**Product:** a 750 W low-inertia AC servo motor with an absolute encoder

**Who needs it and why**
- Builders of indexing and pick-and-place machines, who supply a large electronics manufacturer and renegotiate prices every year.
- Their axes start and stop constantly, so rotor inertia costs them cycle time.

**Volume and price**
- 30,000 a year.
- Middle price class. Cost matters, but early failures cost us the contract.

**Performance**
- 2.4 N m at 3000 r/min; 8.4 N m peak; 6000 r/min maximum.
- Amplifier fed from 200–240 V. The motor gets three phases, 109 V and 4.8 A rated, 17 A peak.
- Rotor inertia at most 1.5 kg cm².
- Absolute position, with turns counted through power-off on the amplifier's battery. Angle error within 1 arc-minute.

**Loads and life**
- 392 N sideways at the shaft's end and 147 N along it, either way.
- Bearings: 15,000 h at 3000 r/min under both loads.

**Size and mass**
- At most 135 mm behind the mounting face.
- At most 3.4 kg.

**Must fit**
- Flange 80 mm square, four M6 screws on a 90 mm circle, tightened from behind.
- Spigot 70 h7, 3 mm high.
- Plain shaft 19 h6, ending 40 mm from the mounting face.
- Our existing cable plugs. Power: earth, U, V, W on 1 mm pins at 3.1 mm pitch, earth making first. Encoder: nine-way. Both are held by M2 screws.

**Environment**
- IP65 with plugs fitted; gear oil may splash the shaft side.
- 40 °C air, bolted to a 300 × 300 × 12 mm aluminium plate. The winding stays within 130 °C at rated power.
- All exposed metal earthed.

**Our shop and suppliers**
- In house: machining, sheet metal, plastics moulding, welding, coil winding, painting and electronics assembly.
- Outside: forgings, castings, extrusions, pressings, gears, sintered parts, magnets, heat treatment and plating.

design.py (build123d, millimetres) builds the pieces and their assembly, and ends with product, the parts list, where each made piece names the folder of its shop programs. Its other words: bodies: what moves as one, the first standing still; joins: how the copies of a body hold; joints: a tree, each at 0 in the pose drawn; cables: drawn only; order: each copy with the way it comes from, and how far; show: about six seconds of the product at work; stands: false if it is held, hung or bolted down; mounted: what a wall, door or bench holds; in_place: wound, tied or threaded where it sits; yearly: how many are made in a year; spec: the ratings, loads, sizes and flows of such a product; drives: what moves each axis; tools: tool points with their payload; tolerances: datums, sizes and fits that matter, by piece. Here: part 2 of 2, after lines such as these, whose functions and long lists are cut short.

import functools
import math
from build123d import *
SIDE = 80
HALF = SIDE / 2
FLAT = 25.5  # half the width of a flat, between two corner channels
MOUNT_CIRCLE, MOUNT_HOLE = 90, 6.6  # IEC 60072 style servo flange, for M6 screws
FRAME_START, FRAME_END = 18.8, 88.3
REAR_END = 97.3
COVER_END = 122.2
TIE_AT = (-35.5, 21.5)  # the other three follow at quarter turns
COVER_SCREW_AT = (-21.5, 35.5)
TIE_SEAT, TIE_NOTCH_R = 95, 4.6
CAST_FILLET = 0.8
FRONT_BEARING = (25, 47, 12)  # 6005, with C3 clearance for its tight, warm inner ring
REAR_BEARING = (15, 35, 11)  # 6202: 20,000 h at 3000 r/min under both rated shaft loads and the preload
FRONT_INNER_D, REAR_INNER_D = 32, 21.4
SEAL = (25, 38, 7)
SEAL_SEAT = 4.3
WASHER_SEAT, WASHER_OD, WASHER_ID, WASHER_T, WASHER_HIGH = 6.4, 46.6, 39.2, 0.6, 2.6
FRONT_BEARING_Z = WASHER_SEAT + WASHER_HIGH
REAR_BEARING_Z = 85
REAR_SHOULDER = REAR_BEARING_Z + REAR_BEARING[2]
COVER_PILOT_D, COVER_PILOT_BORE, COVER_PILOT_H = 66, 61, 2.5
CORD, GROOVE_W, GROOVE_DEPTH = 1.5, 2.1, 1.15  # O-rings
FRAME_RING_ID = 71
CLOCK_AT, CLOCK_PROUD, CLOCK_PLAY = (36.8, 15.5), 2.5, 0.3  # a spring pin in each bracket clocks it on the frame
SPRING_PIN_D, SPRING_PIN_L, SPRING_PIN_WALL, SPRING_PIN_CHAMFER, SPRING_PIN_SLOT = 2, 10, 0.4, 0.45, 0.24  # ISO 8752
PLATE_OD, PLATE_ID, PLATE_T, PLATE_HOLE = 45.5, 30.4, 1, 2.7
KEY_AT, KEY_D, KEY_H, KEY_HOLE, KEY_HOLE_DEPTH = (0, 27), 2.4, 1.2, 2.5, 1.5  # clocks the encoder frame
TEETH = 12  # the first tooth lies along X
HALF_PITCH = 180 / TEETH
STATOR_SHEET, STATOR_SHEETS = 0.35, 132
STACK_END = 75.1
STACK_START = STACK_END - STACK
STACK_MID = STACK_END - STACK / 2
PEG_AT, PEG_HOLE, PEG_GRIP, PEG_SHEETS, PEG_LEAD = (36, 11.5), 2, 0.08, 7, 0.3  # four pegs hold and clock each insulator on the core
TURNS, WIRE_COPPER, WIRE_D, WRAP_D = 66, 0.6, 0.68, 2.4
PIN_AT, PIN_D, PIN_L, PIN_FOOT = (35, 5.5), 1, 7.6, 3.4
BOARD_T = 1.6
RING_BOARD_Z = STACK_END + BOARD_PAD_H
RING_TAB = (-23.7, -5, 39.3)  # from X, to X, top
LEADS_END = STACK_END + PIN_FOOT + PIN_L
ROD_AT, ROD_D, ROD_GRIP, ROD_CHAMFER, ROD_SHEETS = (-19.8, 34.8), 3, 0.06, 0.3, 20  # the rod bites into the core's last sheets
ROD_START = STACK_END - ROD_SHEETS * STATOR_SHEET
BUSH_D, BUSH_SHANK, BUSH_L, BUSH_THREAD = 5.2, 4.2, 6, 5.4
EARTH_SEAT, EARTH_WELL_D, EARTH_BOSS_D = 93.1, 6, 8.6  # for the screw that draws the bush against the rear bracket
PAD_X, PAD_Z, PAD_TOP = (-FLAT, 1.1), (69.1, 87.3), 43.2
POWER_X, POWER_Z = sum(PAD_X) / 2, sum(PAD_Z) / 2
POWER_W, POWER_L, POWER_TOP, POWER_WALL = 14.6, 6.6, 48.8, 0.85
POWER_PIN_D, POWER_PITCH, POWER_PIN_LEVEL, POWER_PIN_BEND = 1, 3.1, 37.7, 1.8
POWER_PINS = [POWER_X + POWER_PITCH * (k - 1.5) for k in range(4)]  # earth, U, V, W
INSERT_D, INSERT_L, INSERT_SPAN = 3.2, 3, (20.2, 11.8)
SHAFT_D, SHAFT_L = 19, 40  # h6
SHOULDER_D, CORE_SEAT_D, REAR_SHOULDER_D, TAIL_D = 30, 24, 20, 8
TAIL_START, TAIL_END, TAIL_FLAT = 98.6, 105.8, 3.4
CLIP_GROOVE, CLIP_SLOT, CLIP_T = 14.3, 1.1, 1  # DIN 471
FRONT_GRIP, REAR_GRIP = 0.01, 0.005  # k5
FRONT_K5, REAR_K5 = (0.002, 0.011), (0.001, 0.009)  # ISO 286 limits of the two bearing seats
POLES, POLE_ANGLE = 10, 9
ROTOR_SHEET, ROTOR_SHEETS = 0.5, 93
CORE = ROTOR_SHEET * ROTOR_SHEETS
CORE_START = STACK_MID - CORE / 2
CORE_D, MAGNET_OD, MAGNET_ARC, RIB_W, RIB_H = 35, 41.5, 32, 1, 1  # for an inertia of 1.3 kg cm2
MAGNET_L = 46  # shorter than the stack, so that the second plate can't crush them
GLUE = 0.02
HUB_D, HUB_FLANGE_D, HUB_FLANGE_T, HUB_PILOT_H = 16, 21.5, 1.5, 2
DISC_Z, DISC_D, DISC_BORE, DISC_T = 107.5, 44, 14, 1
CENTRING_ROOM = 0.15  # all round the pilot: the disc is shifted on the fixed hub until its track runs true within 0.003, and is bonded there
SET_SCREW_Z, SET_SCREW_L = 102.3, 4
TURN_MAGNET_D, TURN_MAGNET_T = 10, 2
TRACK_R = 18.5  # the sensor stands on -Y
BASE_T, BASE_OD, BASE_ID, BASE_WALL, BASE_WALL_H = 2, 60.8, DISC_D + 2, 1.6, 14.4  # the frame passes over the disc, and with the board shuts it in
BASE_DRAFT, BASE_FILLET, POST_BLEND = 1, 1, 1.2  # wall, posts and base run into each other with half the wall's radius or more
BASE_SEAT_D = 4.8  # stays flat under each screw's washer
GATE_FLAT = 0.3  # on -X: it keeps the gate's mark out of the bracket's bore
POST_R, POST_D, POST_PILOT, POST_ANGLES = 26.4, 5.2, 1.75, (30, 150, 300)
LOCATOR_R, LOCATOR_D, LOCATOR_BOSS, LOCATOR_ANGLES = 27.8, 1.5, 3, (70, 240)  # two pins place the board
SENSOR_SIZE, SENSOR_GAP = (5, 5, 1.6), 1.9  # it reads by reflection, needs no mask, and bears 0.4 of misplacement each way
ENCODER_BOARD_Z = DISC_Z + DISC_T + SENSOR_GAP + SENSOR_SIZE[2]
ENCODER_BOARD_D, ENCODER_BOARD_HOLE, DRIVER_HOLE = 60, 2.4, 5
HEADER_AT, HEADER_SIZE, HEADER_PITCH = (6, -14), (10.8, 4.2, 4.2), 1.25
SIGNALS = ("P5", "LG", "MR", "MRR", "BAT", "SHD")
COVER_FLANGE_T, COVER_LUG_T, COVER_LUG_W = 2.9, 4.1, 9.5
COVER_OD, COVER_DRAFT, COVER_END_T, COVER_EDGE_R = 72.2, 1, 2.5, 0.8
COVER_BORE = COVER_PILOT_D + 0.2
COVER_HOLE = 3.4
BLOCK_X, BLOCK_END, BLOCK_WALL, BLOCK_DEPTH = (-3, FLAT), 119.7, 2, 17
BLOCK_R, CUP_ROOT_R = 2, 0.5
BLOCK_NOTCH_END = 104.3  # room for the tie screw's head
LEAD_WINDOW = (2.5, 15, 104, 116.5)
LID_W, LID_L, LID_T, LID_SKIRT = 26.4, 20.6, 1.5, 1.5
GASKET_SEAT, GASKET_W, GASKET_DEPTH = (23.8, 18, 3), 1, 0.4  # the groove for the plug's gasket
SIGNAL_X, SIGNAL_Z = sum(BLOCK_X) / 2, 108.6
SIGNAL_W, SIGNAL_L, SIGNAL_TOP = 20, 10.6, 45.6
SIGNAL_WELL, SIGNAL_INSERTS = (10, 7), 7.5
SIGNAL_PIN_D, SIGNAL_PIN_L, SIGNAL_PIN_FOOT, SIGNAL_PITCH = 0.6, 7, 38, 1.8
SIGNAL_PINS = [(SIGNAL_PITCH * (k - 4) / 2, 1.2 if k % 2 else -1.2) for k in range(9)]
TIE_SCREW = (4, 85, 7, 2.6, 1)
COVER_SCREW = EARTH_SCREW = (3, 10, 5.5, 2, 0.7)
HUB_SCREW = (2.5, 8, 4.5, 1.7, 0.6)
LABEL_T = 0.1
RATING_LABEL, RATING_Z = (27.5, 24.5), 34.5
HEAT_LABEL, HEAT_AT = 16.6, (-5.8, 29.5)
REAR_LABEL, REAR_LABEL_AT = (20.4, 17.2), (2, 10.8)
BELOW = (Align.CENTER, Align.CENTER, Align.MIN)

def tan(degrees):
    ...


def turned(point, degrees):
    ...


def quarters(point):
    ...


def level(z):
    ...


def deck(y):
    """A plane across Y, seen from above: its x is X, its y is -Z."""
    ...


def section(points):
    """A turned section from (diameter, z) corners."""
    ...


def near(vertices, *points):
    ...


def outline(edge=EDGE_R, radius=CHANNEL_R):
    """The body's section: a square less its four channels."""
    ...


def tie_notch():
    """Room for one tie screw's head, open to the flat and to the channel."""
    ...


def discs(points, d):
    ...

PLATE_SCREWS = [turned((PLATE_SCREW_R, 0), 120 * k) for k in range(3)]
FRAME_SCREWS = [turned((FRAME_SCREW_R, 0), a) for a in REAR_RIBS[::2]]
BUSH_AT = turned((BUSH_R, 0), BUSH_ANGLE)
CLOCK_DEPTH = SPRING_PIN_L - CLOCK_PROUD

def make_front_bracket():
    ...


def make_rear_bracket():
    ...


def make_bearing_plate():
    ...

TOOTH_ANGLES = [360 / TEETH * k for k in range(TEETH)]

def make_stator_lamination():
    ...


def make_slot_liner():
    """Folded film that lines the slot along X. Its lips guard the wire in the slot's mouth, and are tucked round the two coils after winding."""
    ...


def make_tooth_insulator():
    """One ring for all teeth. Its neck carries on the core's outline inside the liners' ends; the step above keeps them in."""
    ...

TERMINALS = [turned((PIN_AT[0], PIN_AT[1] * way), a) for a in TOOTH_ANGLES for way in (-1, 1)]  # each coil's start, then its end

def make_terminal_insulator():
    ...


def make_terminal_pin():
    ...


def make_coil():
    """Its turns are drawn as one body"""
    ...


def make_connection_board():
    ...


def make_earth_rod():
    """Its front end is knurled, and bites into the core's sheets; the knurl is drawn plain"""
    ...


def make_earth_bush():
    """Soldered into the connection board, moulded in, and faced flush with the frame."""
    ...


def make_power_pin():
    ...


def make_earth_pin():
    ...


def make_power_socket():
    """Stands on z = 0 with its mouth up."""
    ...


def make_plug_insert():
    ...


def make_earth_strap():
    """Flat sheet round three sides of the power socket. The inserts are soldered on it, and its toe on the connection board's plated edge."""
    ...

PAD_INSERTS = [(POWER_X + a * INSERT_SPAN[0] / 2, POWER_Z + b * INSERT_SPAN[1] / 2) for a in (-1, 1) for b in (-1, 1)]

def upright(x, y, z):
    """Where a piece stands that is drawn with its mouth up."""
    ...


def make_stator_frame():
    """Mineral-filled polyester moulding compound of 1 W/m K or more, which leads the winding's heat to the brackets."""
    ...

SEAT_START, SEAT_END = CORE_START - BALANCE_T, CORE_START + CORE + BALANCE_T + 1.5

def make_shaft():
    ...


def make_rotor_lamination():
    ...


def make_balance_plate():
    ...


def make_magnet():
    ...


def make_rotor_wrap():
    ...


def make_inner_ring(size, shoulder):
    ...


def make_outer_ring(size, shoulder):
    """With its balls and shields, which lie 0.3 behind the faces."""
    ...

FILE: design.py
def make_oil_seal():
    """Its closed side lies on z = 0; the open side with the garter spring faces the oil."""
    r, h, w = SEAL[0] / 2, (SEAL[1] - SEAL[0]) / 2, SEAL[2]
    ring = [(0.93, 0), (1, 0.1), (1, 0.9), (0.93, 1), (0.76, 1), (0.72, 0.95), (0.72, 0.28)]
    lip = [(0.3, 0.28), (0.25, 0.42), (0.3, 0.56), (0.3, 0.76), (0.36, 0.8), (0.36, 0.88), (0.3, 0.95), (0.23, 0.95), (-0.002, 0.72), (0.205, 0.28), (0.22, 0)]
    with BuildPart() as p:
        with BuildSketch(Plane.XZ):
            Polygon(*([(r + a * h, b * w) for a, b in ring] + [(r + a * w, b * w) for a, b in lip]), align=None)
            with Locations((r + 0.34 * w, 0.66 * w)):
                Circle(0.07 * w)
        revolve(axis=Axis.Z)
    return p.part


def make_wave_washer():
    """Drawn at its fitted height, where it pushes with 70 N; it is 3.94 high when free, and rated at a height of 2.2."""
    wave = (WASHER_HIGH - WASHER_T) / 2
    rims = [Edge.make_spline([(*turned((d / 2, 0), a), wave + wave * math.cos(math.radians(3 * a))) for a in range(0, 360, 10)], periodic=True) for d in (WASHER_ID, WASHER_OD)]
    with BuildPart() as p:
        extrude(Face.make_surface_from_curves(*rims), amount=WASHER_T, dir=(0, 0, 1))
    return p.part


def make_circlip():
    inner, lug, back, hole, wide, gap = CLIP_GROOVE / 2, 3.6, 2.2, 1.7, 3.4, 3.3  # DIN 471
    across = gap / 2 + wide / 2
    with BuildPart() as p:
        with BuildSketch() as s:
            with Locations((0, 0.2 * back)):
                Circle(inner + 0.8 * back)
            with Locations((-across, -0.6 * inner), (across, -0.6 * inner)):
                Rectangle(wide, inner + lug, align=(Align.CENTER, Align.MAX))
            Circle(inner + lug, mode=Mode.INTERSECT)
            Circle(inner, mode=Mode.SUBTRACT)
            Rectangle(gap, inner + 2 * lug, align=(Align.CENTER, Align.MAX), mode=Mode.SUBTRACT)
            fillet(s.vertices(), 0.15 * back)
            down = math.sqrt((inner + lug - hole) ** 2 - across ** 2)
            with Locations((-across, -down), (across, -down)):
                Circle(hole / 2, mode=Mode.SUBTRACT)
        extrude(amount=CLIP_T)
    return p.part


def make_clocking_pin():
    with BuildPart() as p:
        Cylinder(SPRING_PIN_D / 2, SPRING_PIN_L, align=BELOW)
        chamfer(p.edges().filter_by(GeomType.CIRCLE), SPRING_PIN_WALL / 2, SPRING_PIN_CHAMFER)
        Hole(SPRING_PIN_D / 2 - SPRING_PIN_WALL, SPRING_PIN_L)
        Box(SPRING_PIN_SLOT, SPRING_PIN_D, SPRING_PIN_L, align=(Align.CENTER, Align.MAX, Align.MIN), mode=Mode.SUBTRACT)
    return p.part


def make_o_ring(bore):
    with BuildPart() as p:
        Torus((bore + CORD) / 2, CORD / 2)
    return p.part


def make_pan_screw(d, length, head, high, washer=0, point=0.12):
    """Cross-recessed; z = 0 is the face that bears on the work, under the captive washer if there is one."""
    tip, top = washer - length, washer + high
    seat = [(head - 0.2, 0), (head - 0.2, 0.8 * washer), (head - 1, 0.8 * washer), (head - 1, washer), (head, washer)] if washer else [(head, 0)]
    with BuildPart() as p:
        with BuildSketch(Plane.XZ) as s:
            Polygon(*[(a / 2, z) for a, z in [(0, tip), (max(d - 2 * point * d, 0.4), tip), (d, tip + point * d), (d, 0), *seat, (head, top), (0, top)]], align=None)
            fillet(near(s.vertices(), (head / 2, top)), 0.6 * high)
        revolve(axis=Axis.Z)
        for plane in (Plane.XZ, Plane.YZ):
            with BuildSketch(plane):
                Polygon((-0.52 * d, top), (-0.12 * d, top - 0.8 * high), (0.12 * d, top - 0.8 * high), (0.52 * d, top), align=None)
            extrude(amount=0.11 * d, both=True, mode=Mode.SUBTRACT)
    return p.part


def make_set_screw():
    with BuildPart() as p:
        revolve(section([(0, -SET_SCREW_L), (2.3, -SET_SCREW_L), (3, 0.35 - SET_SCREW_L), (3, 0), (0, 0)]), Axis.Z)
        with BuildSketch():
            RegularPolygon(0.75, 6, major_radius=False)
        extrude(amount=-1.6, mode=Mode.SUBTRACT)
    return p.part


# ---------------------------------------------------------------- encoder
HUB_END = DISC_Z + HUB_PILOT_H
HUB_PILOT_D = DISC_BORE - 2 * CENTRING_ROOM
POSTS = [turned((POST_R, 0), a) for a in POST_ANGLES]
LOCATORS = [turned((LOCATOR_R, 0), a) for a in LOCATOR_ANGLES]
LOCATOR_HOLE = LOCATOR_D + 0.1
HUB_OUTSIDE = [(HUB_D - 0.6, TAIL_START), (HUB_D, TAIL_START + 0.3), (HUB_D, DISC_Z - HUB_FLANGE_T), (HUB_FLANGE_D, DISC_Z - HUB_FLANGE_T), (HUB_FLANGE_D, DISC_Z),
               (HUB_PILOT_D, DISC_Z), (HUB_PILOT_D, HUB_END - 0.3), (HUB_PILOT_D - 0.6, HUB_END)]
HUB_INSIDE = [(TURN_MAGNET_D + 0.6, HUB_END), (TURN_MAGNET_D + 2 * GLUE, HUB_END - 0.3), (TURN_MAGNET_D + 2 * GLUE, HUB_END - TURN_MAGNET_T),
              (TAIL_D + 0.01, HUB_END - TURN_MAGNET_T), (TAIL_D + 0.01, TAIL_START + 0.5), (TAIL_D + 1, TAIL_START)]


def make_encoder_hub():
    with BuildPart() as p:
        revolve(section(HUB_OUTSIDE + HUB_INSIDE), Axis.Z)
        with Locations(Plane.YZ.offset(HUB_D / 2) * Pos(0, SET_SCREW_Z)):
            Hole(1.5, HUB_D / 2)
    return p.part


def make_code_disc():
    """Its tracks and centring ring of etched chrome are left undrawn"""
    with BuildPart() as p:
        with BuildSketch():
            Circle(DISC_D / 2)
            Circle(DISC_BORE / 2, mode=Mode.SUBTRACT)
        extrude(amount=DISC_T)
    return p.part


def make_turn_magnet():
    with BuildPart() as p:
        Cylinder(TURN_MAGNET_D / 2, TURN_MAGNET_T, align=BELOW)
        chamfer(p.edges().filter_by(GeomType.CIRCLE), 0.2)
    return p.part


def make_encoder_frame():
    base, top = REAR_END + BASE_T, REAR_END + BASE_WALL_H
    lean = 2 * (top - base) * tan(BASE_DRAFT)
    mouth = (BASE_OD - lean) / 2 - BASE_WALL
    with BuildPart() as room:
        with Locations((0, 0, base)):
            Cone(mouth - lean / 2, mouth, top - base, align=BELOW)
        for radius, angles, d in ((POST_R, POST_ANGLES, POST_D), (LOCATOR_R, LOCATOR_ANGLES, LOCATOR_BOSS)):
            with Locations(*[Rot(0, 0, a) * Pos(radius, 0, base) for a in angles]):
                Cone((d + lean) / 2, d / 2, top - base, align=BELOW, mode=Mode.SUBTRACT)
        fillet(room.edges().filter_by(GeomType.BSPLINE), POST_BLEND)
        fillet(room.faces().sort_by(Axis.Z)[0].edges(), BASE_FILLET)
    with BuildPart() as p:
        revolve(section([(BASE_ID, REAR_END), (BASE_OD, REAR_END), (BASE_OD - 0.05, base), (BASE_OD - lean, top), (BASE_ID, top)]), Axis.Z)
        add(room.part, mode=Mode.SUBTRACT)
        with BuildSketch(Plane.XZ):
            flat = GATE_FLAT - BASE_OD / 2
            Polygon((-HALF, REAR_END), (flat, REAR_END), (flat + lean / 2, top), (-HALF, top), align=None)
        extrude(amount=HALF, both=True, mode=Mode.SUBTRACT)
        with BuildSketch(level(top)):
            add(discs(POSTS, POST_D))
            add(discs(LOCATORS, LOCATOR_BOSS))
        extrude(amount=ENCODER_BOARD_Z - top)
        with Locations(*[(x, y, ENCODER_BOARD_Z - 6) for x, y in POSTS]):
            Cone(POST_PILOT / 2 - 0.06, POST_PILOT / 2, 6, align=BELOW, mode=Mode.SUBTRACT)
        with Locations(*[(x, y, REAR_END) for x, y in POSTS]):
            Cone(1.3, 1.1, ENCODER_BOARD_Z - REAR_END - 7.4, align=BELOW, mode=Mode.SUBTRACT)
        with Locations(*[(x, y, ENCODER_BOARD_Z) for x, y in LOCATORS]):
            Cone(LOCATOR_D / 2, LOCATOR_D / 2 - 0.15, BOARD_T, align=BELOW)
        with Locations(*[(x, y, base) for x, y in FRAME_SCREWS]):
            Cylinder(BASE_SEAT_D / 2, BASE_FILLET, align=BELOW, mode=Mode.SUBTRACT)
            Hole(PLATE_HOLE / 2, BASE_T)
        with Locations((*KEY_AT, REAR_END - KEY_H)):
            Cone(KEY_D / 2 - 0.1, KEY_D / 2, KEY_H, align=BELOW)
    return p.part


def make_photodiode_array():
    """With its lamp in the same package."""
    with BuildPart() as p:
        Box(*SENSOR_SIZE, align=BELOW)
    return p.part


ENCODER_BOARD_HOLES = [(POSTS, ENCODER_BOARD_HOLE), (LOCATORS, LOCATOR_HOLE), (FRAME_SCREWS, DRIVER_HOLE)]


def make_encoder_board():
    with BuildPart() as p:
        with BuildSketch():
            Circle(ENCODER_BOARD_D / 2)
            for points, d in ENCODER_BOARD_HOLES:
                add(discs(points, d), mode=Mode.SUBTRACT)
        extrude(amount=BOARD_T)
    return p.part


PLUG_SIZE = (HEADER_SIZE[0] - 1.8, HEADER_SIZE[1] + 0.6, HEADER_SIZE[2] - 1.4)


def make_header():
    """Six ways at 1.25 mm, open toward +Y."""
    with BuildPart() as p:
        Box(*HEADER_SIZE, align=BELOW)
        with Locations((0, 1.1, 0.7)):
            Box(PLUG_SIZE[0] - 0.04, *PLUG_SIZE[1:], align=BELOW, mode=Mode.SUBTRACT)
    return p.part


def make_lead_plug():
    with BuildPart() as p:
        Box(*PLUG_SIZE, align=BELOW)
        with Locations((0, PLUG_SIZE[1] / 2 - 0.5, PLUG_SIZE[2])):
            Box(4, 1, 1.2, align=BELOW)  # its latch
    return p.part


# ---------------------------------------------------------------- cover
COVER_FLANGE = REAR_END + COVER_FLANGE_T
COVER_SEAT = REAR_END + COVER_LUG_T
BLOCK_STEP = TIE_AT[1] - TIE_NOTCH_R


def cup():
    taper = 2 * (COVER_END - REAR_END) * tan(COVER_DRAFT)
    with BuildPart() as p:
        revolve(section([(0, REAR_END), (COVER_OD, REAR_END), (COVER_OD - taper, COVER_END), (0, COVER_END)]), Axis.Z)
        fillet(p.edges().filter_by(GeomType.CIRCLE).sort_by(Axis.Z)[-1], COVER_EDGE_R)
    return p.part


def cup_root(z):
    """The blend between the cup and a face of its flange."""
    wall = COVER_OD / 2 - (z - REAR_END) * tan(COVER_DRAFT)
    with BuildPart() as p:
        with BuildSketch(Plane.XZ):
            with Locations((wall + CUP_ROOT_R, z + CUP_ROOT_R)):
                Rectangle(2 * CUP_ROOT_R, 2 * CUP_ROOT_R, align=Align.MAX)
            with Locations((wall + CUP_ROOT_R - 0.02, z + CUP_ROOT_R + 0.01)):
                Circle(CUP_ROOT_R, mode=Mode.SUBTRACT)
        revolve(axis=Axis.Z)
    return p.part


def cup_room():
    floor, rebate = COVER_END - COVER_END_T, COVER_PILOT_D + 2 * GROOVE_W
    with BuildPart() as p:
        revolve(section([(0, REAR_END), (rebate, REAR_END), (rebate, REAR_END + GROOVE_DEPTH), (COVER_BORE + 0.1, REAR_END + GROOVE_DEPTH),
                         (COVER_BORE - 2 * (floor - REAR_END) * tan(COVER_DRAFT), floor), (0, floor)]), Axis.Z)
        fillet(p.edges().filter_by(GeomType.CIRCLE).sort_by(Axis.Z)[-1], 1.2)
    return p.part


def block_plan(inset, notched=True):
    """The socket's block from above: an L round the tie screw's head."""
    left, right, step = BLOCK_X[0] + inset, BLOCK_X[1] - inset, BLOCK_STEP - inset
    front, notch, rear = REAR_END + inset, BLOCK_NOTCH_END + inset, BLOCK_END - inset
    lean = (rear - front) * tan(0.7)
    corner = [(right, -notch), (step, -notch), (step, -front)] if notched else [(right, -front)]
    with BuildSketch() as s:
        Polygon((left, -front), (left + lean, -rear), (right - lean, -rear), *corner, align=None)
        if inset:
            fillet(s.vertices(), 0.8)
        else:
            fillet(s.vertices().group_by(Axis.Y)[0], BLOCK_R)
    return s.sketch


def block_notch():
    with BuildPart() as p:
        with BuildSketch(deck(HALF)):
            with Locations((BLOCK_STEP - 0.2, -BLOCK_NOTCH_END)):
                Rectangle(FLAT - BLOCK_STEP + 1, BLOCK_NOTCH_END - REAR_END + 1, align=(Align.MIN, Align.MIN))
        extrude(amount=-BLOCK_DEPTH, taper=1)
    return p.part


def block_room():
    """What the top slide forms: the block's hollow, and the window for the lead."""
    left, right, front, rear = LEAD_WINDOW
    with BuildPart() as p:
        extrude(deck(HALF) * block_plan(BLOCK_WALL), amount=-BLOCK_DEPTH, taper=1)
        add(cup(), mode=Mode.SUBTRACT)
        with BuildSketch(deck(HALF)):
            with Locations((left, -rear)):
                RectangleRounded(right - left, rear - front, 1.5, align=(Align.MIN, Align.MIN))
        extrude(amount=-12, taper=1)
    return p.part


def make_encoder_cover():
    with BuildPart() as thinned:
        with Locations((0, 0, COVER_FLANGE)):
            Box(2 * SIDE, 2 * SIDE, COVER_LUG_T, align=BELOW)
        # A lug under each screw ramps down to the flange; the top one runs on to the block.
        for k, end in enumerate([0] + 3 * [COVER_LUG_W - FLAT]):
            with BuildSketch(Plane.XZ.rotated((0, 0, 90 * k)).offset(-HALF - 1)):
                Polygon((-FLAT - 2, COVER_FLANGE), (end + 2, COVER_FLANGE), (end - 2, COVER_SEAT), (end - 2, COVER_SEAT + 1), (-FLAT - 2, COVER_SEAT + 1), align=None)
            extrude(amount=COVER_LUG_W + 1, mode=Mode.SUBTRACT)
    with BuildPart() as top_root:
        add(cup_root(COVER_SEAT))
        with Locations((BLOCK_X[0], HALF - COVER_LUG_W, REAR_END)):
            Box(HALF, COVER_LUG_W, COVER_END - REAR_END, align=(Align.MAX, Align.MIN, Align.MIN), mode=Mode.INTERSECT)
    with BuildPart() as block:
        extrude(deck(HALF) * block_plan(0, False), amount=-BLOCK_DEPTH)
        add(block_notch(), mode=Mode.SUBTRACT)
    with BuildPart() as p:
        with BuildSketch(level(REAR_END)):
            add(outline(CAST_FILLET))
            offset(amount=-0.2)
        extrude(amount=COVER_LUG_T, taper=COVER_DRAFT)
        add(thinned.part, mode=Mode.SUBTRACT)
        add(cup_root(COVER_FLANGE))
        add(top_root.part)
        add(block.part)
        with BuildSketch(level(REAR_END)):
            with PolarLocations(0, 4):
                add(tie_notch())
        extrude(amount=COVER_LUG_T, taper=-COVER_DRAFT, mode=Mode.SUBTRACT)
        add(cup())
        add(cup_room(), mode=Mode.SUBTRACT)
        add(block_room(), mode=Mode.SUBTRACT)
        with Locations(*[(x, y, REAR_END) for x, y in quarters(COVER_SCREW_AT)]):
            Cone(COVER_HOLE / 2, COVER_HOLE / 2 + 0.06, COVER_LUG_T, align=BELOW, mode=Mode.SUBTRACT)
    return p.part


def make_signal_pin():
    with BuildPart() as p:
        Cylinder(SIGNAL_PIN_D / 2, SIGNAL_PIN_L, align=BELOW)
    return p.part


def make_encoder_socket():
    """Its plate lies on z = 0 and closes the block; a skirt below locates it."""
    top = SIGNAL_TOP - HALF
    with BuildPart() as p:
        with BuildSketch():
            RectangleRounded(LID_W, LID_L, 1.5)
        extrude(amount=LID_T, taper=2)
        with BuildSketch(level(LID_T)):
            RectangleRounded(*GASKET_SEAT)
            RectangleRounded(GASKET_SEAT[0] - 2 * GASKET_W, GASKET_SEAT[1] - 2 * GASKET_W, GASKET_SEAT[2] - GASKET_W, mode=Mode.SUBTRACT)
        extrude(amount=-GASKET_DEPTH, mode=Mode.SUBTRACT)
        with BuildSketch(level(LID_T)):
            RectangleRounded(SIGNAL_W, SIGNAL_L, 1.5)
        extrude(amount=top - LID_T, taper=1)
        with BuildSketch(level(top)):
            RectangleRounded(*SIGNAL_WELL, 0.8)
            with Locations((0, SIGNAL_WELL[1] / 2)):
                SlotOverall(2, 1.2, rotation=90, mode=Mode.SUBTRACT)  # keys the plug
        extrude(amount=LID_T - top, taper=1, mode=Mode.SUBTRACT)
        with BuildSketch():
            with Locations((-SIGNAL_X, SIGNAL_Z)):
                add(block_plan(BLOCK_WALL + 0.1))
                add(block_plan(BLOCK_WALL + 1.3), mode=Mode.SUBTRACT)
            with Locations((0, -SIGNAL_WELL[1] / 2)):
                Rectangle(LID_W, LID_L, align=(Align.MIN, Align.MIN), mode=Mode.SUBTRACT)  # clear of the pins
        extrude(amount=-LID_SKIRT)
        with Locations(*[(x, y, LID_T) for x, y in SIGNAL_PINS]):
            Hole(SIGNAL_PIN_D / 2, LID_T)
        with Locations(*[(way * SIGNAL_INSERTS, 0, top) for way in (1, -1)]):
            Hole(INSERT_D / 2, INSERT_L)
    return p.part


def make_label(size):
    with BuildPart() as p:
        with BuildSketch():
            RectangleRounded(*size, 1.2)
        extrude(amount=LABEL_T)
    return p.part


def make_rating_label():
    return make_label(RATING_LABEL)


def make_rear_label():
    return make_label(REAR_LABEL)


def make_heat_label():
    with BuildPart() as p:
        with BuildSketch() as s:
            RegularPolygon(HEAT_LABEL / math.sqrt(3), 3, rotation=90)
            fillet(s.vertices(), 0.6)
        extrude(amount=LABEL_T)
    return p.part


# ---------------------------------------------------------------- assembly
MOTOR = Location(Plane(origin=(0, 0, HALF), x_dir=(0, 1, 0), z_dir=(1, 0, 0)))
OVER = Rot(180, 0, 0)


def at(z, point=(0, 0), turn=0):
    return MOTOR * Pos(*point, z) * Rot(0, 0, turn)


def world(x, y, z):
    return [z, x, y + HALF]


ENCODER_BOARD_TOP = ENCODER_BOARD_Z + BOARD_T
SIGNAL_SOCKET = MOTOR * upright(SIGNAL_X, HALF, SIGNAL_Z)

if __name__ == "__main__":
    stator_sheet, rotor_sheet, liner, coil = make_stator_lamination(), make_rotor_lamination(), make_slot_liner(), make_coil()
    terminal_pin, clocking_pin = make_terminal_pin(), make_clocking_pin()
    power_pin, insert, signal_pin, magnet, balance_plate = make_power_pin(), make_plug_insert(), make_signal_pin(), make_magnet(), make_balance_plate()
    frame_ring, tie_screw, cover_screw = make_o_ring(FRAME_RING_ID), make_pan_screw(*TIE_SCREW), make_pan_screw(*COVER_SCREW)
    hub_screw, board_screw = make_pan_screw(*HUB_SCREW), make_pan_screw(2.2, 6.5, 4.2, 1.8, point=0.8)
    assembly = Compound(children=[
        at(0) * make_front_bracket(),  # Front bracket-1
        at(0) * make_stator_frame(),  # Stator frame-1
        at(0) * make_rear_bracket(),  # Rear bracket-1
        at(0) * make_encoder_cover(),  # Encoder cover-1
        *[at(STACK_START + k * STATOR_SHEET) * stator_sheet for k in range(STATOR_SHEETS)],  # Stator lamination
        *[at(STACK_MID, turn=a + HALF_PITCH) * liner for a in TOOTH_ANGLES],  # Slot liner
        at(STACK_START) * OVER * make_tooth_insulator(),  # Tooth insulator-1
        at(STACK_END) * make_terminal_insulator(),  # Terminal insulator-1
        *[at(LEADS_END - PIN_L, point) * terminal_pin for point in TERMINALS],  # Terminal pin
        *[at(STACK_MID, turn=a) * coil for a in TOOTH_ANGLES],  # Coil
        at(RING_BOARD_Z) * make_connection_board(),  # Connection board-1
        at(ROD_START, ROD_AT) * make_earth_rod(),  # Earth rod-1
        at(FRAME_END, BUSH_AT) * make_earth_bush(),  # Earth bush-1
        at(EARTH_SEAT, BUSH_AT) * make_pan_screw(*EARTH_SCREW),  # Earth screw-1
        MOTOR * upright(POWER_X, HALF, POWER_Z) * make_power_socket(),  # Power socket-1
        at(POWER_Z, (POWER_PINS[0], POWER_PIN_LEVEL)) * make_earth_pin(),  # Earth pin-1
        *[at(POWER_Z, (x, POWER_PIN_LEVEL)) * power_pin for x in POWER_PINS[1:]],  # Power pin
        MOTOR * upright(POWER_X, RING_TAB[2], POWER_Z) * make_earth_strap(),  # Earth strap-1
        *[MOTOR * upright(x, PAD_TOP, z) * insert for x, z in PAD_INSERTS],  # Plug insert
        *[at(z) * frame_ring for z in (FRAME_START + GROOVE_DEPTH / 2, FRAME_END - GROOVE_DEPTH / 2)],  # Frame O-ring
        *[at(z, CLOCK_AT) * clocking_pin for z in (FRAME_START - CLOCK_DEPTH, FRAME_END - CLOCK_PROUD)],  # Clocking pin
        at(0) * make_shaft(),  # Shaft-1

        *[at(z, turn=POLE_ANGLE) * balance_plate for z in (SEAT_START, CORE_START + CORE)],  # Balance plate
        *[at(CORE_START + (k + 1) * ROTOR_SHEET, turn=POLE_ANGLE) * OVER * rotor_sheet for k in range(ROTOR_SHEETS)],  # Rotor lamination
        *[at(CORE_START, turn=POLE_ANGLE + 360 / POLES * k) * magnet for k in range(POLES)],  # Rotor magnet
        at(CORE_START) * make_rotor_wrap(),  # Rotor wrap-1
        at(SEAL_SEAT) * OVER * make_oil_seal(),  # Oil seal-1
        at(WASHER_SEAT) * make_wave_washer(),  # Wave washer-1
        at(FRONT_BEARING_Z) * make_inner_ring(FRONT_BEARING, FRONT_INNER_D),  # Front bearing inner ring-1
        at(FRONT_BEARING_Z) * make_outer_ring(FRONT_BEARING, FRONT_INNER_D),  # Front bearing outer ring-1
        at(REAR_BEARING_Z) * make_inner_ring(REAR_BEARING, REAR_INNER_D),  # Rear bearing inner ring-1
        at(REAR_BEARING_Z) * make_outer_ring(REAR_BEARING, REAR_INNER_D),  # Rear bearing outer ring-1
        at(REAR_BEARING_Z - PLATE_T) * make_bearing_plate(),  # Bearing plate-1
        *[at(REAR_BEARING_Z - PLATE_T, point) * OVER * hub_screw for point in PLATE_SCREWS],  # Plate screw
        at(REAR_SHOULDER) * make_circlip(),  # Circlip-1
        *[at(TIE_SEAT, point) * tie_screw for point in quarters(TIE_AT)],  # Tie screw
        at(0) * make_encoder_frame(),  # Encoder frame-1
        *[at(REAR_END + BASE_T, point) * hub_screw for point in FRAME_SCREWS],  # Frame screw
        at(0) * make_encoder_hub(),  # Encoder hub-1
        at(SET_SCREW_Z, (TAIL_FLAT + SET_SCREW_L, 0)) * Rot(0, 90, 0) * make_set_screw(),  # Set screw-1
        at(DISC_Z) * make_code_disc(),  # Code disc-1
        at(HUB_END - TURN_MAGNET_T) * make_turn_magnet(),  # Turn magnet-1
        at(ENCODER_BOARD_Z) * make_encoder_board(),  # Encoder board-1
        at(ENCODER_BOARD_Z - SENSOR_SIZE[2], (0, -TRACK_R)) * make_photodiode_array(),  # Photodiode array-1
        at(ENCODER_BOARD_TOP, HEADER_AT) * make_header(),  # Board header-1
        at(ENCODER_BOARD_TOP + 0.7, (HEADER_AT[0], HEADER_AT[1] + 1.1)) * make_lead_plug(),  # Lead plug-1
        *[at(ENCODER_BOARD_TOP, point) * board_screw for point in POSTS],  # Board screw
        at(REAR_END + GROOVE_DEPTH / 2) * make_o_ring(COVER_PILOT_D),  # Cover O-ring-1
        SIGNAL_SOCKET * make_encoder_socket(),  # Encoder socket-1
        *[SIGNAL_SOCKET * Pos(x, y, SIGNAL_PIN_FOOT - HALF) * signal_pin for x, y in SIGNAL_PINS],  # Signal pin
        *[SIGNAL_SOCKET * Pos(way * SIGNAL_INSERTS, 0, SIGNAL_TOP - HALF) * insert for way in (1, -1)],  # Plug insert
        *[at(COVER_SEAT, point) * cover_screw for point in quarters(COVER_SCREW_AT)],  # Cover screw
        at(RATING_Z, (HALF, 0)) * Rot(0, 90, 0) * make_rating_label(),  # Rating label-1
        at(HEAT_AT[1], (-HALF, HEAT_AT[0])) * Rot(0, -90, 0) * make_heat_label(),  # Heat label-1
        at(COVER_END, REAR_LABEL_AT) * make_rear_label(),  # Rear label-1
    ])


def copies(name, count, first=1):
    return [f"{name}-{k}" for k in range(first, first + count)]


def made(name, material, finish, **more):
    return {name: {"folder": name.lower().replace(" ", "_"), "material": material, "finish": finish, **more}}


def bought(name, what, material, finish, grams, **more):
    return {name: {"bought": what, "material": material, "finish": finish, "grams": grams, **more}}


def thread(d, pitch, start, end, male=True):
    return [{"male": male, "d": d, "pitch": pitch, "from": [0, 0, start], "to": [0, 0, end]}]


def washer_screw(name, size, pitch, grams, start=0):
    d, length, *_, washer = size
    return bought(name, f"pan head screw M{d} x {length} with captive spring washer, cross recess, JIS B 1188", "steel", "zinc steel", grams, threads=thread(d, pitch, start, washer - length))


def bearing_seat(size, start, grip, limits):
    bore, _, width = size
    return {"at": [(bore + grip) / 2, 0, start + width / 2], "size": [round(limit - grip, 3) for limit in limits]}


def step(names, way, travel):
    return {"put": [names] if isinstance(names, str) else names, "from": way, "travel": travel}


def moulded(name, way, travel):
    """It is moulded round what is there, and isn't pushed on"""
    return step(name, way, travel)


FRONT, REAR, TOP = [-1, 0, 0], [1, 0, 0], [0, 0, 1]
STATOR_CORE, ROTOR_CORE = copies("Stator lamination", STATOR_SHEETS), copies("Rotor lamination", ROTOR_SHEETS)
COILS, LINERS, PINS = copies("Coil", TEETH), copies("Slot liner", TEETH), copies("Terminal pin", 2 * TEETH)
MAGNETS, PLUG_PINS, SOCKET_PINS = copies("Rotor magnet", POLES), ["Earth pin-1", *copies("Power pin", 3)], copies("Signal pin", len(SIGNAL_PINS))
MOULDED_IN = [*STATOR_CORE, "Tooth insulator-1", "Terminal insulator-1", *LINERS, *PINS, *COILS, "Earth rod-1", "Earth bush-1", "Connection board-1", "Power socket-1",
              *PLUG_PINS, "Earth strap-1", *copies("Plug insert", 4)]
LEAD_BOW = [((-3, -2), 190), ((-15, -4), 180), ((-22, 6), 80), ((-11, 16), 0), ((3, 17), 20), ((9, 27), 90)]  # places and headings over the board


def lead(k):
    """The wire from way k + 1 of the plug to its pin. Its 100 mm let the cover stand 60 clear and to one side while the plug goes in."""
    across, level_z = HEADER_PITCH * (k - 2.5), ENCODER_BOARD_TOP + 1.8
    pin_x, pin_y = SIGNAL_PINS[len(SIGNALS) - 1 - k]
    way = [(world(HEADER_AT[0] - across, HEADER_AT[1] + 1.1 + PLUG_SIZE[1] / 2, level_z), TOP)]
    for (x, y), heading in LEAD_BOW:
        dx, dy = turned((0, 0.7 * across), heading)
        way.append((world(x + dx, y + dy, level_z + (2 if heading != 90 else 0)), [0, *turned((1, 0), heading)]))
    way.append((world(SIGNAL_X + pin_x, SIGNAL_PIN_FOOT, SIGNAL_Z - pin_y), TOP))
    return {"d": 0.7, "finish": ("red", "black", "blue", "white", "yellow", "grey")[k] + " plastic", "through": [["stator", *point] for point in way]}


product = {
    "name": "750 W low-inertia AC servo motor, 80 mm flange, with oil seal and absolute encoder",
    "yearly": 30000,
    "pieces": {
        **made("Front bracket", "aluminium A380", "#b4b6b9 aluminium"),
        **made("Stator frame", "BMC", "#252528 plastic", note="motor encapsulation grade, 1 W/m K or more"),
        **made("Rear bracket", "aluminium A380", "#18181b paint"),
        **made("Encoder cover", "PBT-GF30", "#2b2b2f plastic"),
        **made("Stator lamination", "electrical steel M270-35A", "steel"),
        **made("Slot liner", "PET", "#efe9d5 plastic", flexible=True),  # springy film: it is pinched to go in, and opens against the slot
        **made("Tooth insulator", "PBT-GF30 V0", "#e6dfc8 plastic"),
        **made("Terminal insulator", "PBT-GF30 V0", "#e6dfc8 plastic"),
        **made("Terminal pin", "copper", "tin"),
        **bought("Coil", f"enamelled copper winding wire {WIRE_COPPER} mm, grade 2, {TURNS} turns, 0.51 ohm", "copper", "copper", 21.9),
        **made("Connection board", "FR4", "green plastic", note="edge plated under the earth strap's toe"),
        **made("Earth rod", "brass C260", "tin"),
        **bought("Earth bush", "knurled blind solder-in bush M3 x 6, tinned", "brass", "tin", 0.6, threads=thread(3, 0.5, 0, -BUSH_THREAD, False)),
        **washer_screw("Earth screw", EARTH_SCREW, 0.5, 0.9),
        **made("Power socket", "PBT-GF30 V0", "#202024 plastic"),
        **made("Power pin", "brass C260", "gold"),
        **made("Earth pin", "brass C260", "gold"),
        **made("Earth strap", "brass C260", "tin"),
        **bought("Plug insert", "knurled blind insert M2 x 3, for moulding in", "brass", "nickel", 0.13, threads=thread(2, 0.4, 0, 0.3 - INSERT_L, False)),
        "Frame O-ring": {"bought": f"ORING {FRAME_RING_ID}x{CORD}", "material": "rubber NBR"},
        **bought("Clocking pin", "slotted spring pin ISO 8752 2 x 10, heavy duty, 2.82 kN", "spring steel", "oiled spring steel", 0.146, flexible=True),
        **made("Shaft", "steel C45", "bright steel"),
        **made("Balance plate", "brass C260", "brass"),
        **made("Rotor lamination", "electrical steel M400-50A", "steel"),
        **bought("Rotor magnet", f"sintered NdFeB arc magnet N48SH, {MAGNET_OD} x {CORE_D} x {MAGNET_L}, {MAGNET_ARC} degrees", "neodymium", "nickel", 11.7),
        **bought("Rotor wrap", "resin-bonded glass banding tape 0.25 mm", "glass fibre", "#c9b27c plastic", 2.7),
        **bought("Oil seal", "rotary shaft seal 25 x 38 x 7, type A, nbr", "rubber", "black rubber", 10),
        **bought("Wave washer", "wave spring washer for bearing 6204, 46.6 x 39.2 x 0.6, 90 N", "spring steel", "bright steel", 2.3, flexible=True),
        "Front bearing inner ring": {"bought": "BEARING 6005", "note": "order as 6005-2Z/C3"},
        "Front bearing outer ring": {"bought": "BEARING 6005", "note": "order as 6005-2Z/C3"},
        "Rear bearing inner ring": {"bought": "BEARING 6202", "note": "order as 6202-2Z"},
        "Rear bearing outer ring": {"bought": "BEARING 6202", "note": "order as 6202-2Z"},
        **made("Bearing plate", "stainless spring steel 301", "stainless steel"),
        **washer_screw("Plate screw", HUB_SCREW, 0.45, 0.45),
        **bought("Circlip", "shaft circlip DIN 471 15 x 1, groove 14.3 x 1.1", "spring steel", "blackened spring steel", 0.7, flexible=True),
        **washer_screw("Tie screw", TIE_SCREW, 0.7, 8.5, start=-60),
        **made("Encoder frame", "PPS-GF40", "#4a4036 plastic"),
        **washer_screw("Frame screw", HUB_SCREW, 0.45, 0.45),
        **made("Encoder hub", "aluminium 6061-T6", "aluminium"),
        "Set screw": {"bought": "ISO4026 M3x4"},
        **bought("Code disc", "reflective chrome-on-glass absolute code disc 44 x 14 x 1, with centring ring", "glass", "chrome", 3.4),
        **bought("Turn magnet", f"diametrically magnetised disc magnet {TURN_MAGNET_D} x {TURN_MAGNET_T}, N35SH", "neodymium", "nickel", 1.2),
        **made("Encoder board", "FR4", "green plastic"),
        **bought("Photodiode array", "reflective absolute encoder sensor, photodiode array with its own LED, 3.3 V 25 mA", "epoxy", "#33264d plastic", 0.15),
        **bought("Board header", "JST GH header SM06B-GHS-TB, 6 ways, 50 V 1 A", "PA6", "#e9e2cf plastic", 0.2),
        **bought("Lead plug", "JST GH plug GHR-06V-S, 6 ways, 50 V 1 A", "PA6", "white plastic", 0.15),
        "Board screw": {"bought": "TAPPING 2.2x6.5"},
        "Cover O-ring": {"bought": f"ORING {COVER_PILOT_D}x{CORD}", "material": "rubber NBR"},
        **made("Encoder socket", "PBT-GF30", "#2b2b2f plastic"),
        **bought("Signal pin", "gold-plated pin contact 0.6 x 7 with solder tail, 1 A", "brass", "gold", 0.02),
        **washer_screw("Cover screw", COVER_SCREW, 0.5, 0.9),
        **made("Rating label", "PET", "white plastic"),
        **made("Heat label", "PET", "#e3cf1c plastic"),
        **made("Rear label", "PET", "white plastic"),
    },
    "bodies": {
        "stator": ["Front bracket-1"],
        "rotor": ["Shaft-1", *copies("Balance plate", 2), *ROTOR_CORE, *MAGNETS, "Rotor wrap-1", "Front bearing inner ring-1", "Rear bearing inner ring-1",
                  "Circlip-1", "Encoder hub-1", "Set screw-1", "Code disc-1", "Turn magnet-1"],
    },
    "joins": [
        *[[a, b, "weld"] for a, b in zip(STATOR_CORE, STATOR_CORE[1:])],  # four laser seams down the interlocked pack
        *[[a, b, "press"] for a, b in zip(ROTOR_CORE, ROTOR_CORE[1:])],  # the half-shears
        *[["Tooth insulator-1", c, "press"] for c in STATOR_CORE[:PEG_SHEETS]],
        *[["Terminal insulator-1", c, "press"] for c in STATOR_CORE[-PEG_SHEETS:]],
        *[["Stator frame-1", c, "overmould"] for c in MOULDED_IN],
        *[["Terminal insulator-1", pin, "overmould"] for pin in PINS],
        *[[pin, COILS[k // 2], "solder"] for k, pin in enumerate(PINS)],
        *[[pin, "Connection board-1", "solder"] for pin in [*PINS, *PLUG_PINS, "Earth rod-1", "Earth bush-1", "Earth strap-1"]],
        *[[c, "Earth strap-1", "solder"] for c in copies("Plug insert", 4)],
        *[["Power socket-1", pin, "overmould"] for pin in PLUG_PINS],
        *[["Earth rod-1", c, "press"] for c in STATOR_CORE[1 - ROD_SHEETS:]],
        ["Clocking pin-1", "Front bracket-1", "press"],
        ["Clocking pin-2", "Rear bracket-1", "press"],
        *[[c, "Shaft-1", "press"] for c in [*ROTOR_CORE, *copies("Balance plate", 2), "Front bearing inner ring-1", "Rear bearing inner ring-1"]],
        *[[m, "Balance plate-1", "glue"] for m in MAGNETS],
        ["Balance plate-1", ROTOR_CORE[0], "glue"],
        ["Balance plate-2", ROTOR_CORE[-1], "glue"],
        *[["Rotor wrap-1", m, "glue"] for m in MAGNETS],
        ["Circlip-1", "Shaft-1", "snap"],
        ["Oil seal-1", "Front bracket-1", "press"],
        ["Set screw-1", "Encoder hub-1", "glue"],  # thread locker
        ["Code disc-1", "Encoder hub-1", "glue"],  # on the flange, cured by ultraviolet light once the disc runs true
        ["Turn magnet-1", "Encoder hub-1", "glue"],
        *[[c, "Encoder board-1", "solder"] for c in ("Photodiode array-1", "Board header-1")],
        ["Lead plug-1", "Board header-1", "press"],  # held by its latch and its contacts
        *[["Encoder socket-1", c, "overmould"] for c in [*SOCKET_PINS, *copies("Plug insert", 2, 5)]],
        ["Encoder socket-1", "Encoder cover-1", "weld"],  # ultrasonic, all round; the ridge that melts is left off
        ["Rating label-1", "Stator frame-1", "glue"],
        ["Heat label-1", "Stator frame-1", "glue"],
        ["Rear label-1", "Encoder cover-1", "glue"],
    ],
    "joints": [{"name": "shaft", "type": "hinge", "on": "stator", "moves": "rotor", "at": world(0, 0, FRONT_BEARING_Z + FRONT_BEARING[2] / 2), "axis": REAR}],
    "drives": [{"joint": "shaft", "by": [COILS[0], MAGNETS[0]], "rated": 2.4, "peak": 8.4, "speed": 6000 * 6, "brake": False}],  # all coils and magnets drive, and full torque ends at 3000 r/min
    "tools": [{"on": "Shaft-1", "at": world(0, 0, -SHAFT_L), "payload_kg": 40}],
    # Rails. The amplifier, with its fuses, overload trip, battery and stop circuit, is a unit of its own: the circuits end at the two sockets.
    #   Motor: three phases from the amplifier, 109 V, 4.8 A rated, 17 A peak. The three power pins (U, V, W), connection board, terminal pins, coils in star.
    #   Earth: earth pin, connection board; from there the earth rod to the stator core, and the earth bush with its own screw to the rear bracket.
    #     The earth strap leads from the board to the power plug's four inserts.
    #     The four tie screws carry it on to the front bracket. Joint face and screw seats are masked from the paint.
    #   Encoder: 5 V, 0.1 A from the amplifier, and 3.6 V from its battery. Signal pins 6 to 1, six wires, ways 1 to 6 of the lead plug, encoder board.
    #     A TVS array beside the header guards the serial pair.
    "cables": [lead(k) for k in range(len(SIGNALS))],
    "order": [
        # Both packs leave their dies stacked and interlocked, and are handled as one piece.
        {"group": "stator pack", "steps": [{"put": STATOR_CORE[:1]}, *[step(c, REAR, 1) for c in STATOR_CORE[1:]]]},
        {"group": "rotor pack", "steps": [{"put": ROTOR_CORE[:1]}, *[step(c, REAR, 1) for c in ROTOR_CORE[1:]], step("Balance plate-1", FRONT, 5)]},
        {"group": "terminal ring", "steps": [{"put": PINS}, moulded("Terminal insulator-1", FRONT, 10)]},
        {"group": "power socket", "steps": [{"put": PLUG_PINS}, moulded("Power socket-1", TOP, 12)]},
        {"group": "connections", "steps": [{"put": ["Connection board-1"]}, step("Earth bush-1", REAR, 10), step("@power socket", FRONT, 10), step("Earth strap-1", TOP, 12)]},
        {"group": "stator", "steps": [
            {"put": ["@stator pack"]},
            step("Tooth insulator-1", FRONT, 10),
            step(LINERS, REAR, 49),
            step("@terminal ring", REAR, 10),
            {"put": COILS, "in_place": "wound"},
            step("Earth rod-1", REAR, 20),
            step("@connections", REAR, 15),
            step(copies("Plug insert", 4), TOP, 10),
            moulded("Stator frame-1", REAR, 80),
            step("Frame O-ring-1", FRONT, 10),
            step("Frame O-ring-2", REAR, 10)]},
        {"group": "rotor", "steps": [
            {"put": ["Shaft-1"]},
            step("@rotor pack", REAR, 80),
            step(MAGNETS, REAR, 50),
            step("Balance plate-2", REAR, 35),
            {"put": ["Rotor wrap-1"], "in_place": "wound"},
            step(["Front bearing inner ring-1", "Front bearing outer ring-1"], FRONT, 65)]},
        # The one press fit between rotor and housing is made before the front bracket goes on.
        {"group": "rear half", "steps": [
            {"put": ["Rear bracket-1"]},
            step(["Rear bearing inner ring-1", "Rear bearing outer ring-1"], FRONT, 15),
            step("Bearing plate-1", FRONT, 10),
            step(copies("Plate screw", 3), FRONT, 10),
            step("Clocking pin-2", FRONT, 10),
            step("@stator", FRONT, 15),
            step("Earth screw-1", REAR, 20),  # it keeps the stator on the bracket, and is tightened again after the tie screws
            step("@rotor", FRONT, 90),  # on a guide; the ram bears on the shaft's end, and a sleeve through the bracket's web backs the inner ring
            step("Circlip-1", REAR, 15)]},
        {"group": "hub", "steps": [{"put": ["Encoder hub-1"]}, step("Turn magnet-1", REAR, 10)]},
        {"group": "board", "steps": [{"put": ["Encoder board-1"]}, step("Photodiode array-1", FRONT, 10), step("Board header-1", REAR, 10)]},
        # The read head is tested as a unit, and comes off without touching the disc.
        {"group": "read head", "steps": [{"put": ["Encoder frame-1"]}, step("@board", REAR, 10), step(copies("Board screw", 3), REAR, 10)]},
        {"group": "signal socket", "steps": [{"put": [*SOCKET_PINS, *copies("Plug insert", 2, 5)]}, moulded("Encoder socket-1", [0, 0, -1], 10)]},
        {"group": "cover", "steps": [{"put": ["Encoder cover-1"]}, step("@signal socket", TOP, 10)]},
        {"put": ["Front bracket-1"]},
        step("Clocking pin-1", REAR, 10),
        step("Wave washer-1", REAR, 20),
        step("@rear half", REAR, 65),  # the front outer ring slides into its seat
        step(copies("Tie screw", 4), REAR, 90),
        step("Oil seal-1", FRONT, 50),
        step("@hub", REAR, 20),
        step("Set screw-1", [0, 1, 0], 35),
        step("Code disc-1", REAR, 10),  # centred under a camera while the shaft turns in its own bearings, then cured
        step("@read head", REAR, 20),
        step(copies("Frame screw", 3), REAR, 25),  # through the board; the angle error and the pole offset are then measured and stored
        step("Cover O-ring-1", REAR, 25),
        step("Lead plug-1", TOP, 10),
        step("@cover", REAR, 30),
        step(copies("Cover screw", 4), REAR, 25),
        step("Rating label-1", [0, 1, 0], 5),
        step("Heat label-1", [0, -1, 0], 5),
        step("Rear label-1", REAR, 5),
    ],
    "show": [{"move": {"shaft": 90}, "seconds": 0.6}, {"move": {"shaft": 180}, "seconds": 0.6}, {"move": {"shaft": -180}, "seconds": 1.3},
             {"move": {"shaft": 1440}, "seconds": 3.5, "steady": True}],
    "tolerances": {"Shaft": {"features": [bearing_seat(FRONT_BEARING, FRONT_BEARING_Z, FRONT_GRIP, FRONT_K5), bearing_seat(REAR_BEARING, REAR_BEARING_Z, REAR_GRIP, REAR_K5)]}},
    "stands": False,
    "mounted": ["Front bracket-1"],
    "spec": {
        "grams": 3000,
        "size": [SHAFT_L + COVER_END, SIDE, HALF + POWER_TOP],
        "volts": 109, "watts": 750, "ip": 65,
        "mates": [["Front bracket-1", f"PCD {MOUNT_CIRCLE}"]],
        "loads": [{"on": "Shaft-1", "newtons": 392, "way": [0, 0, -1], "at": world(0, 0, -SHAFT_L)},
                  *[{"on": "Shaft-1", "newtons": 147, "way": way, "at": world(0, 0, -SHAFT_L)} for way in (FRONT, REAR)],
                  {"joint": "shaft", "newton_metres": 8.4}],
    },
}
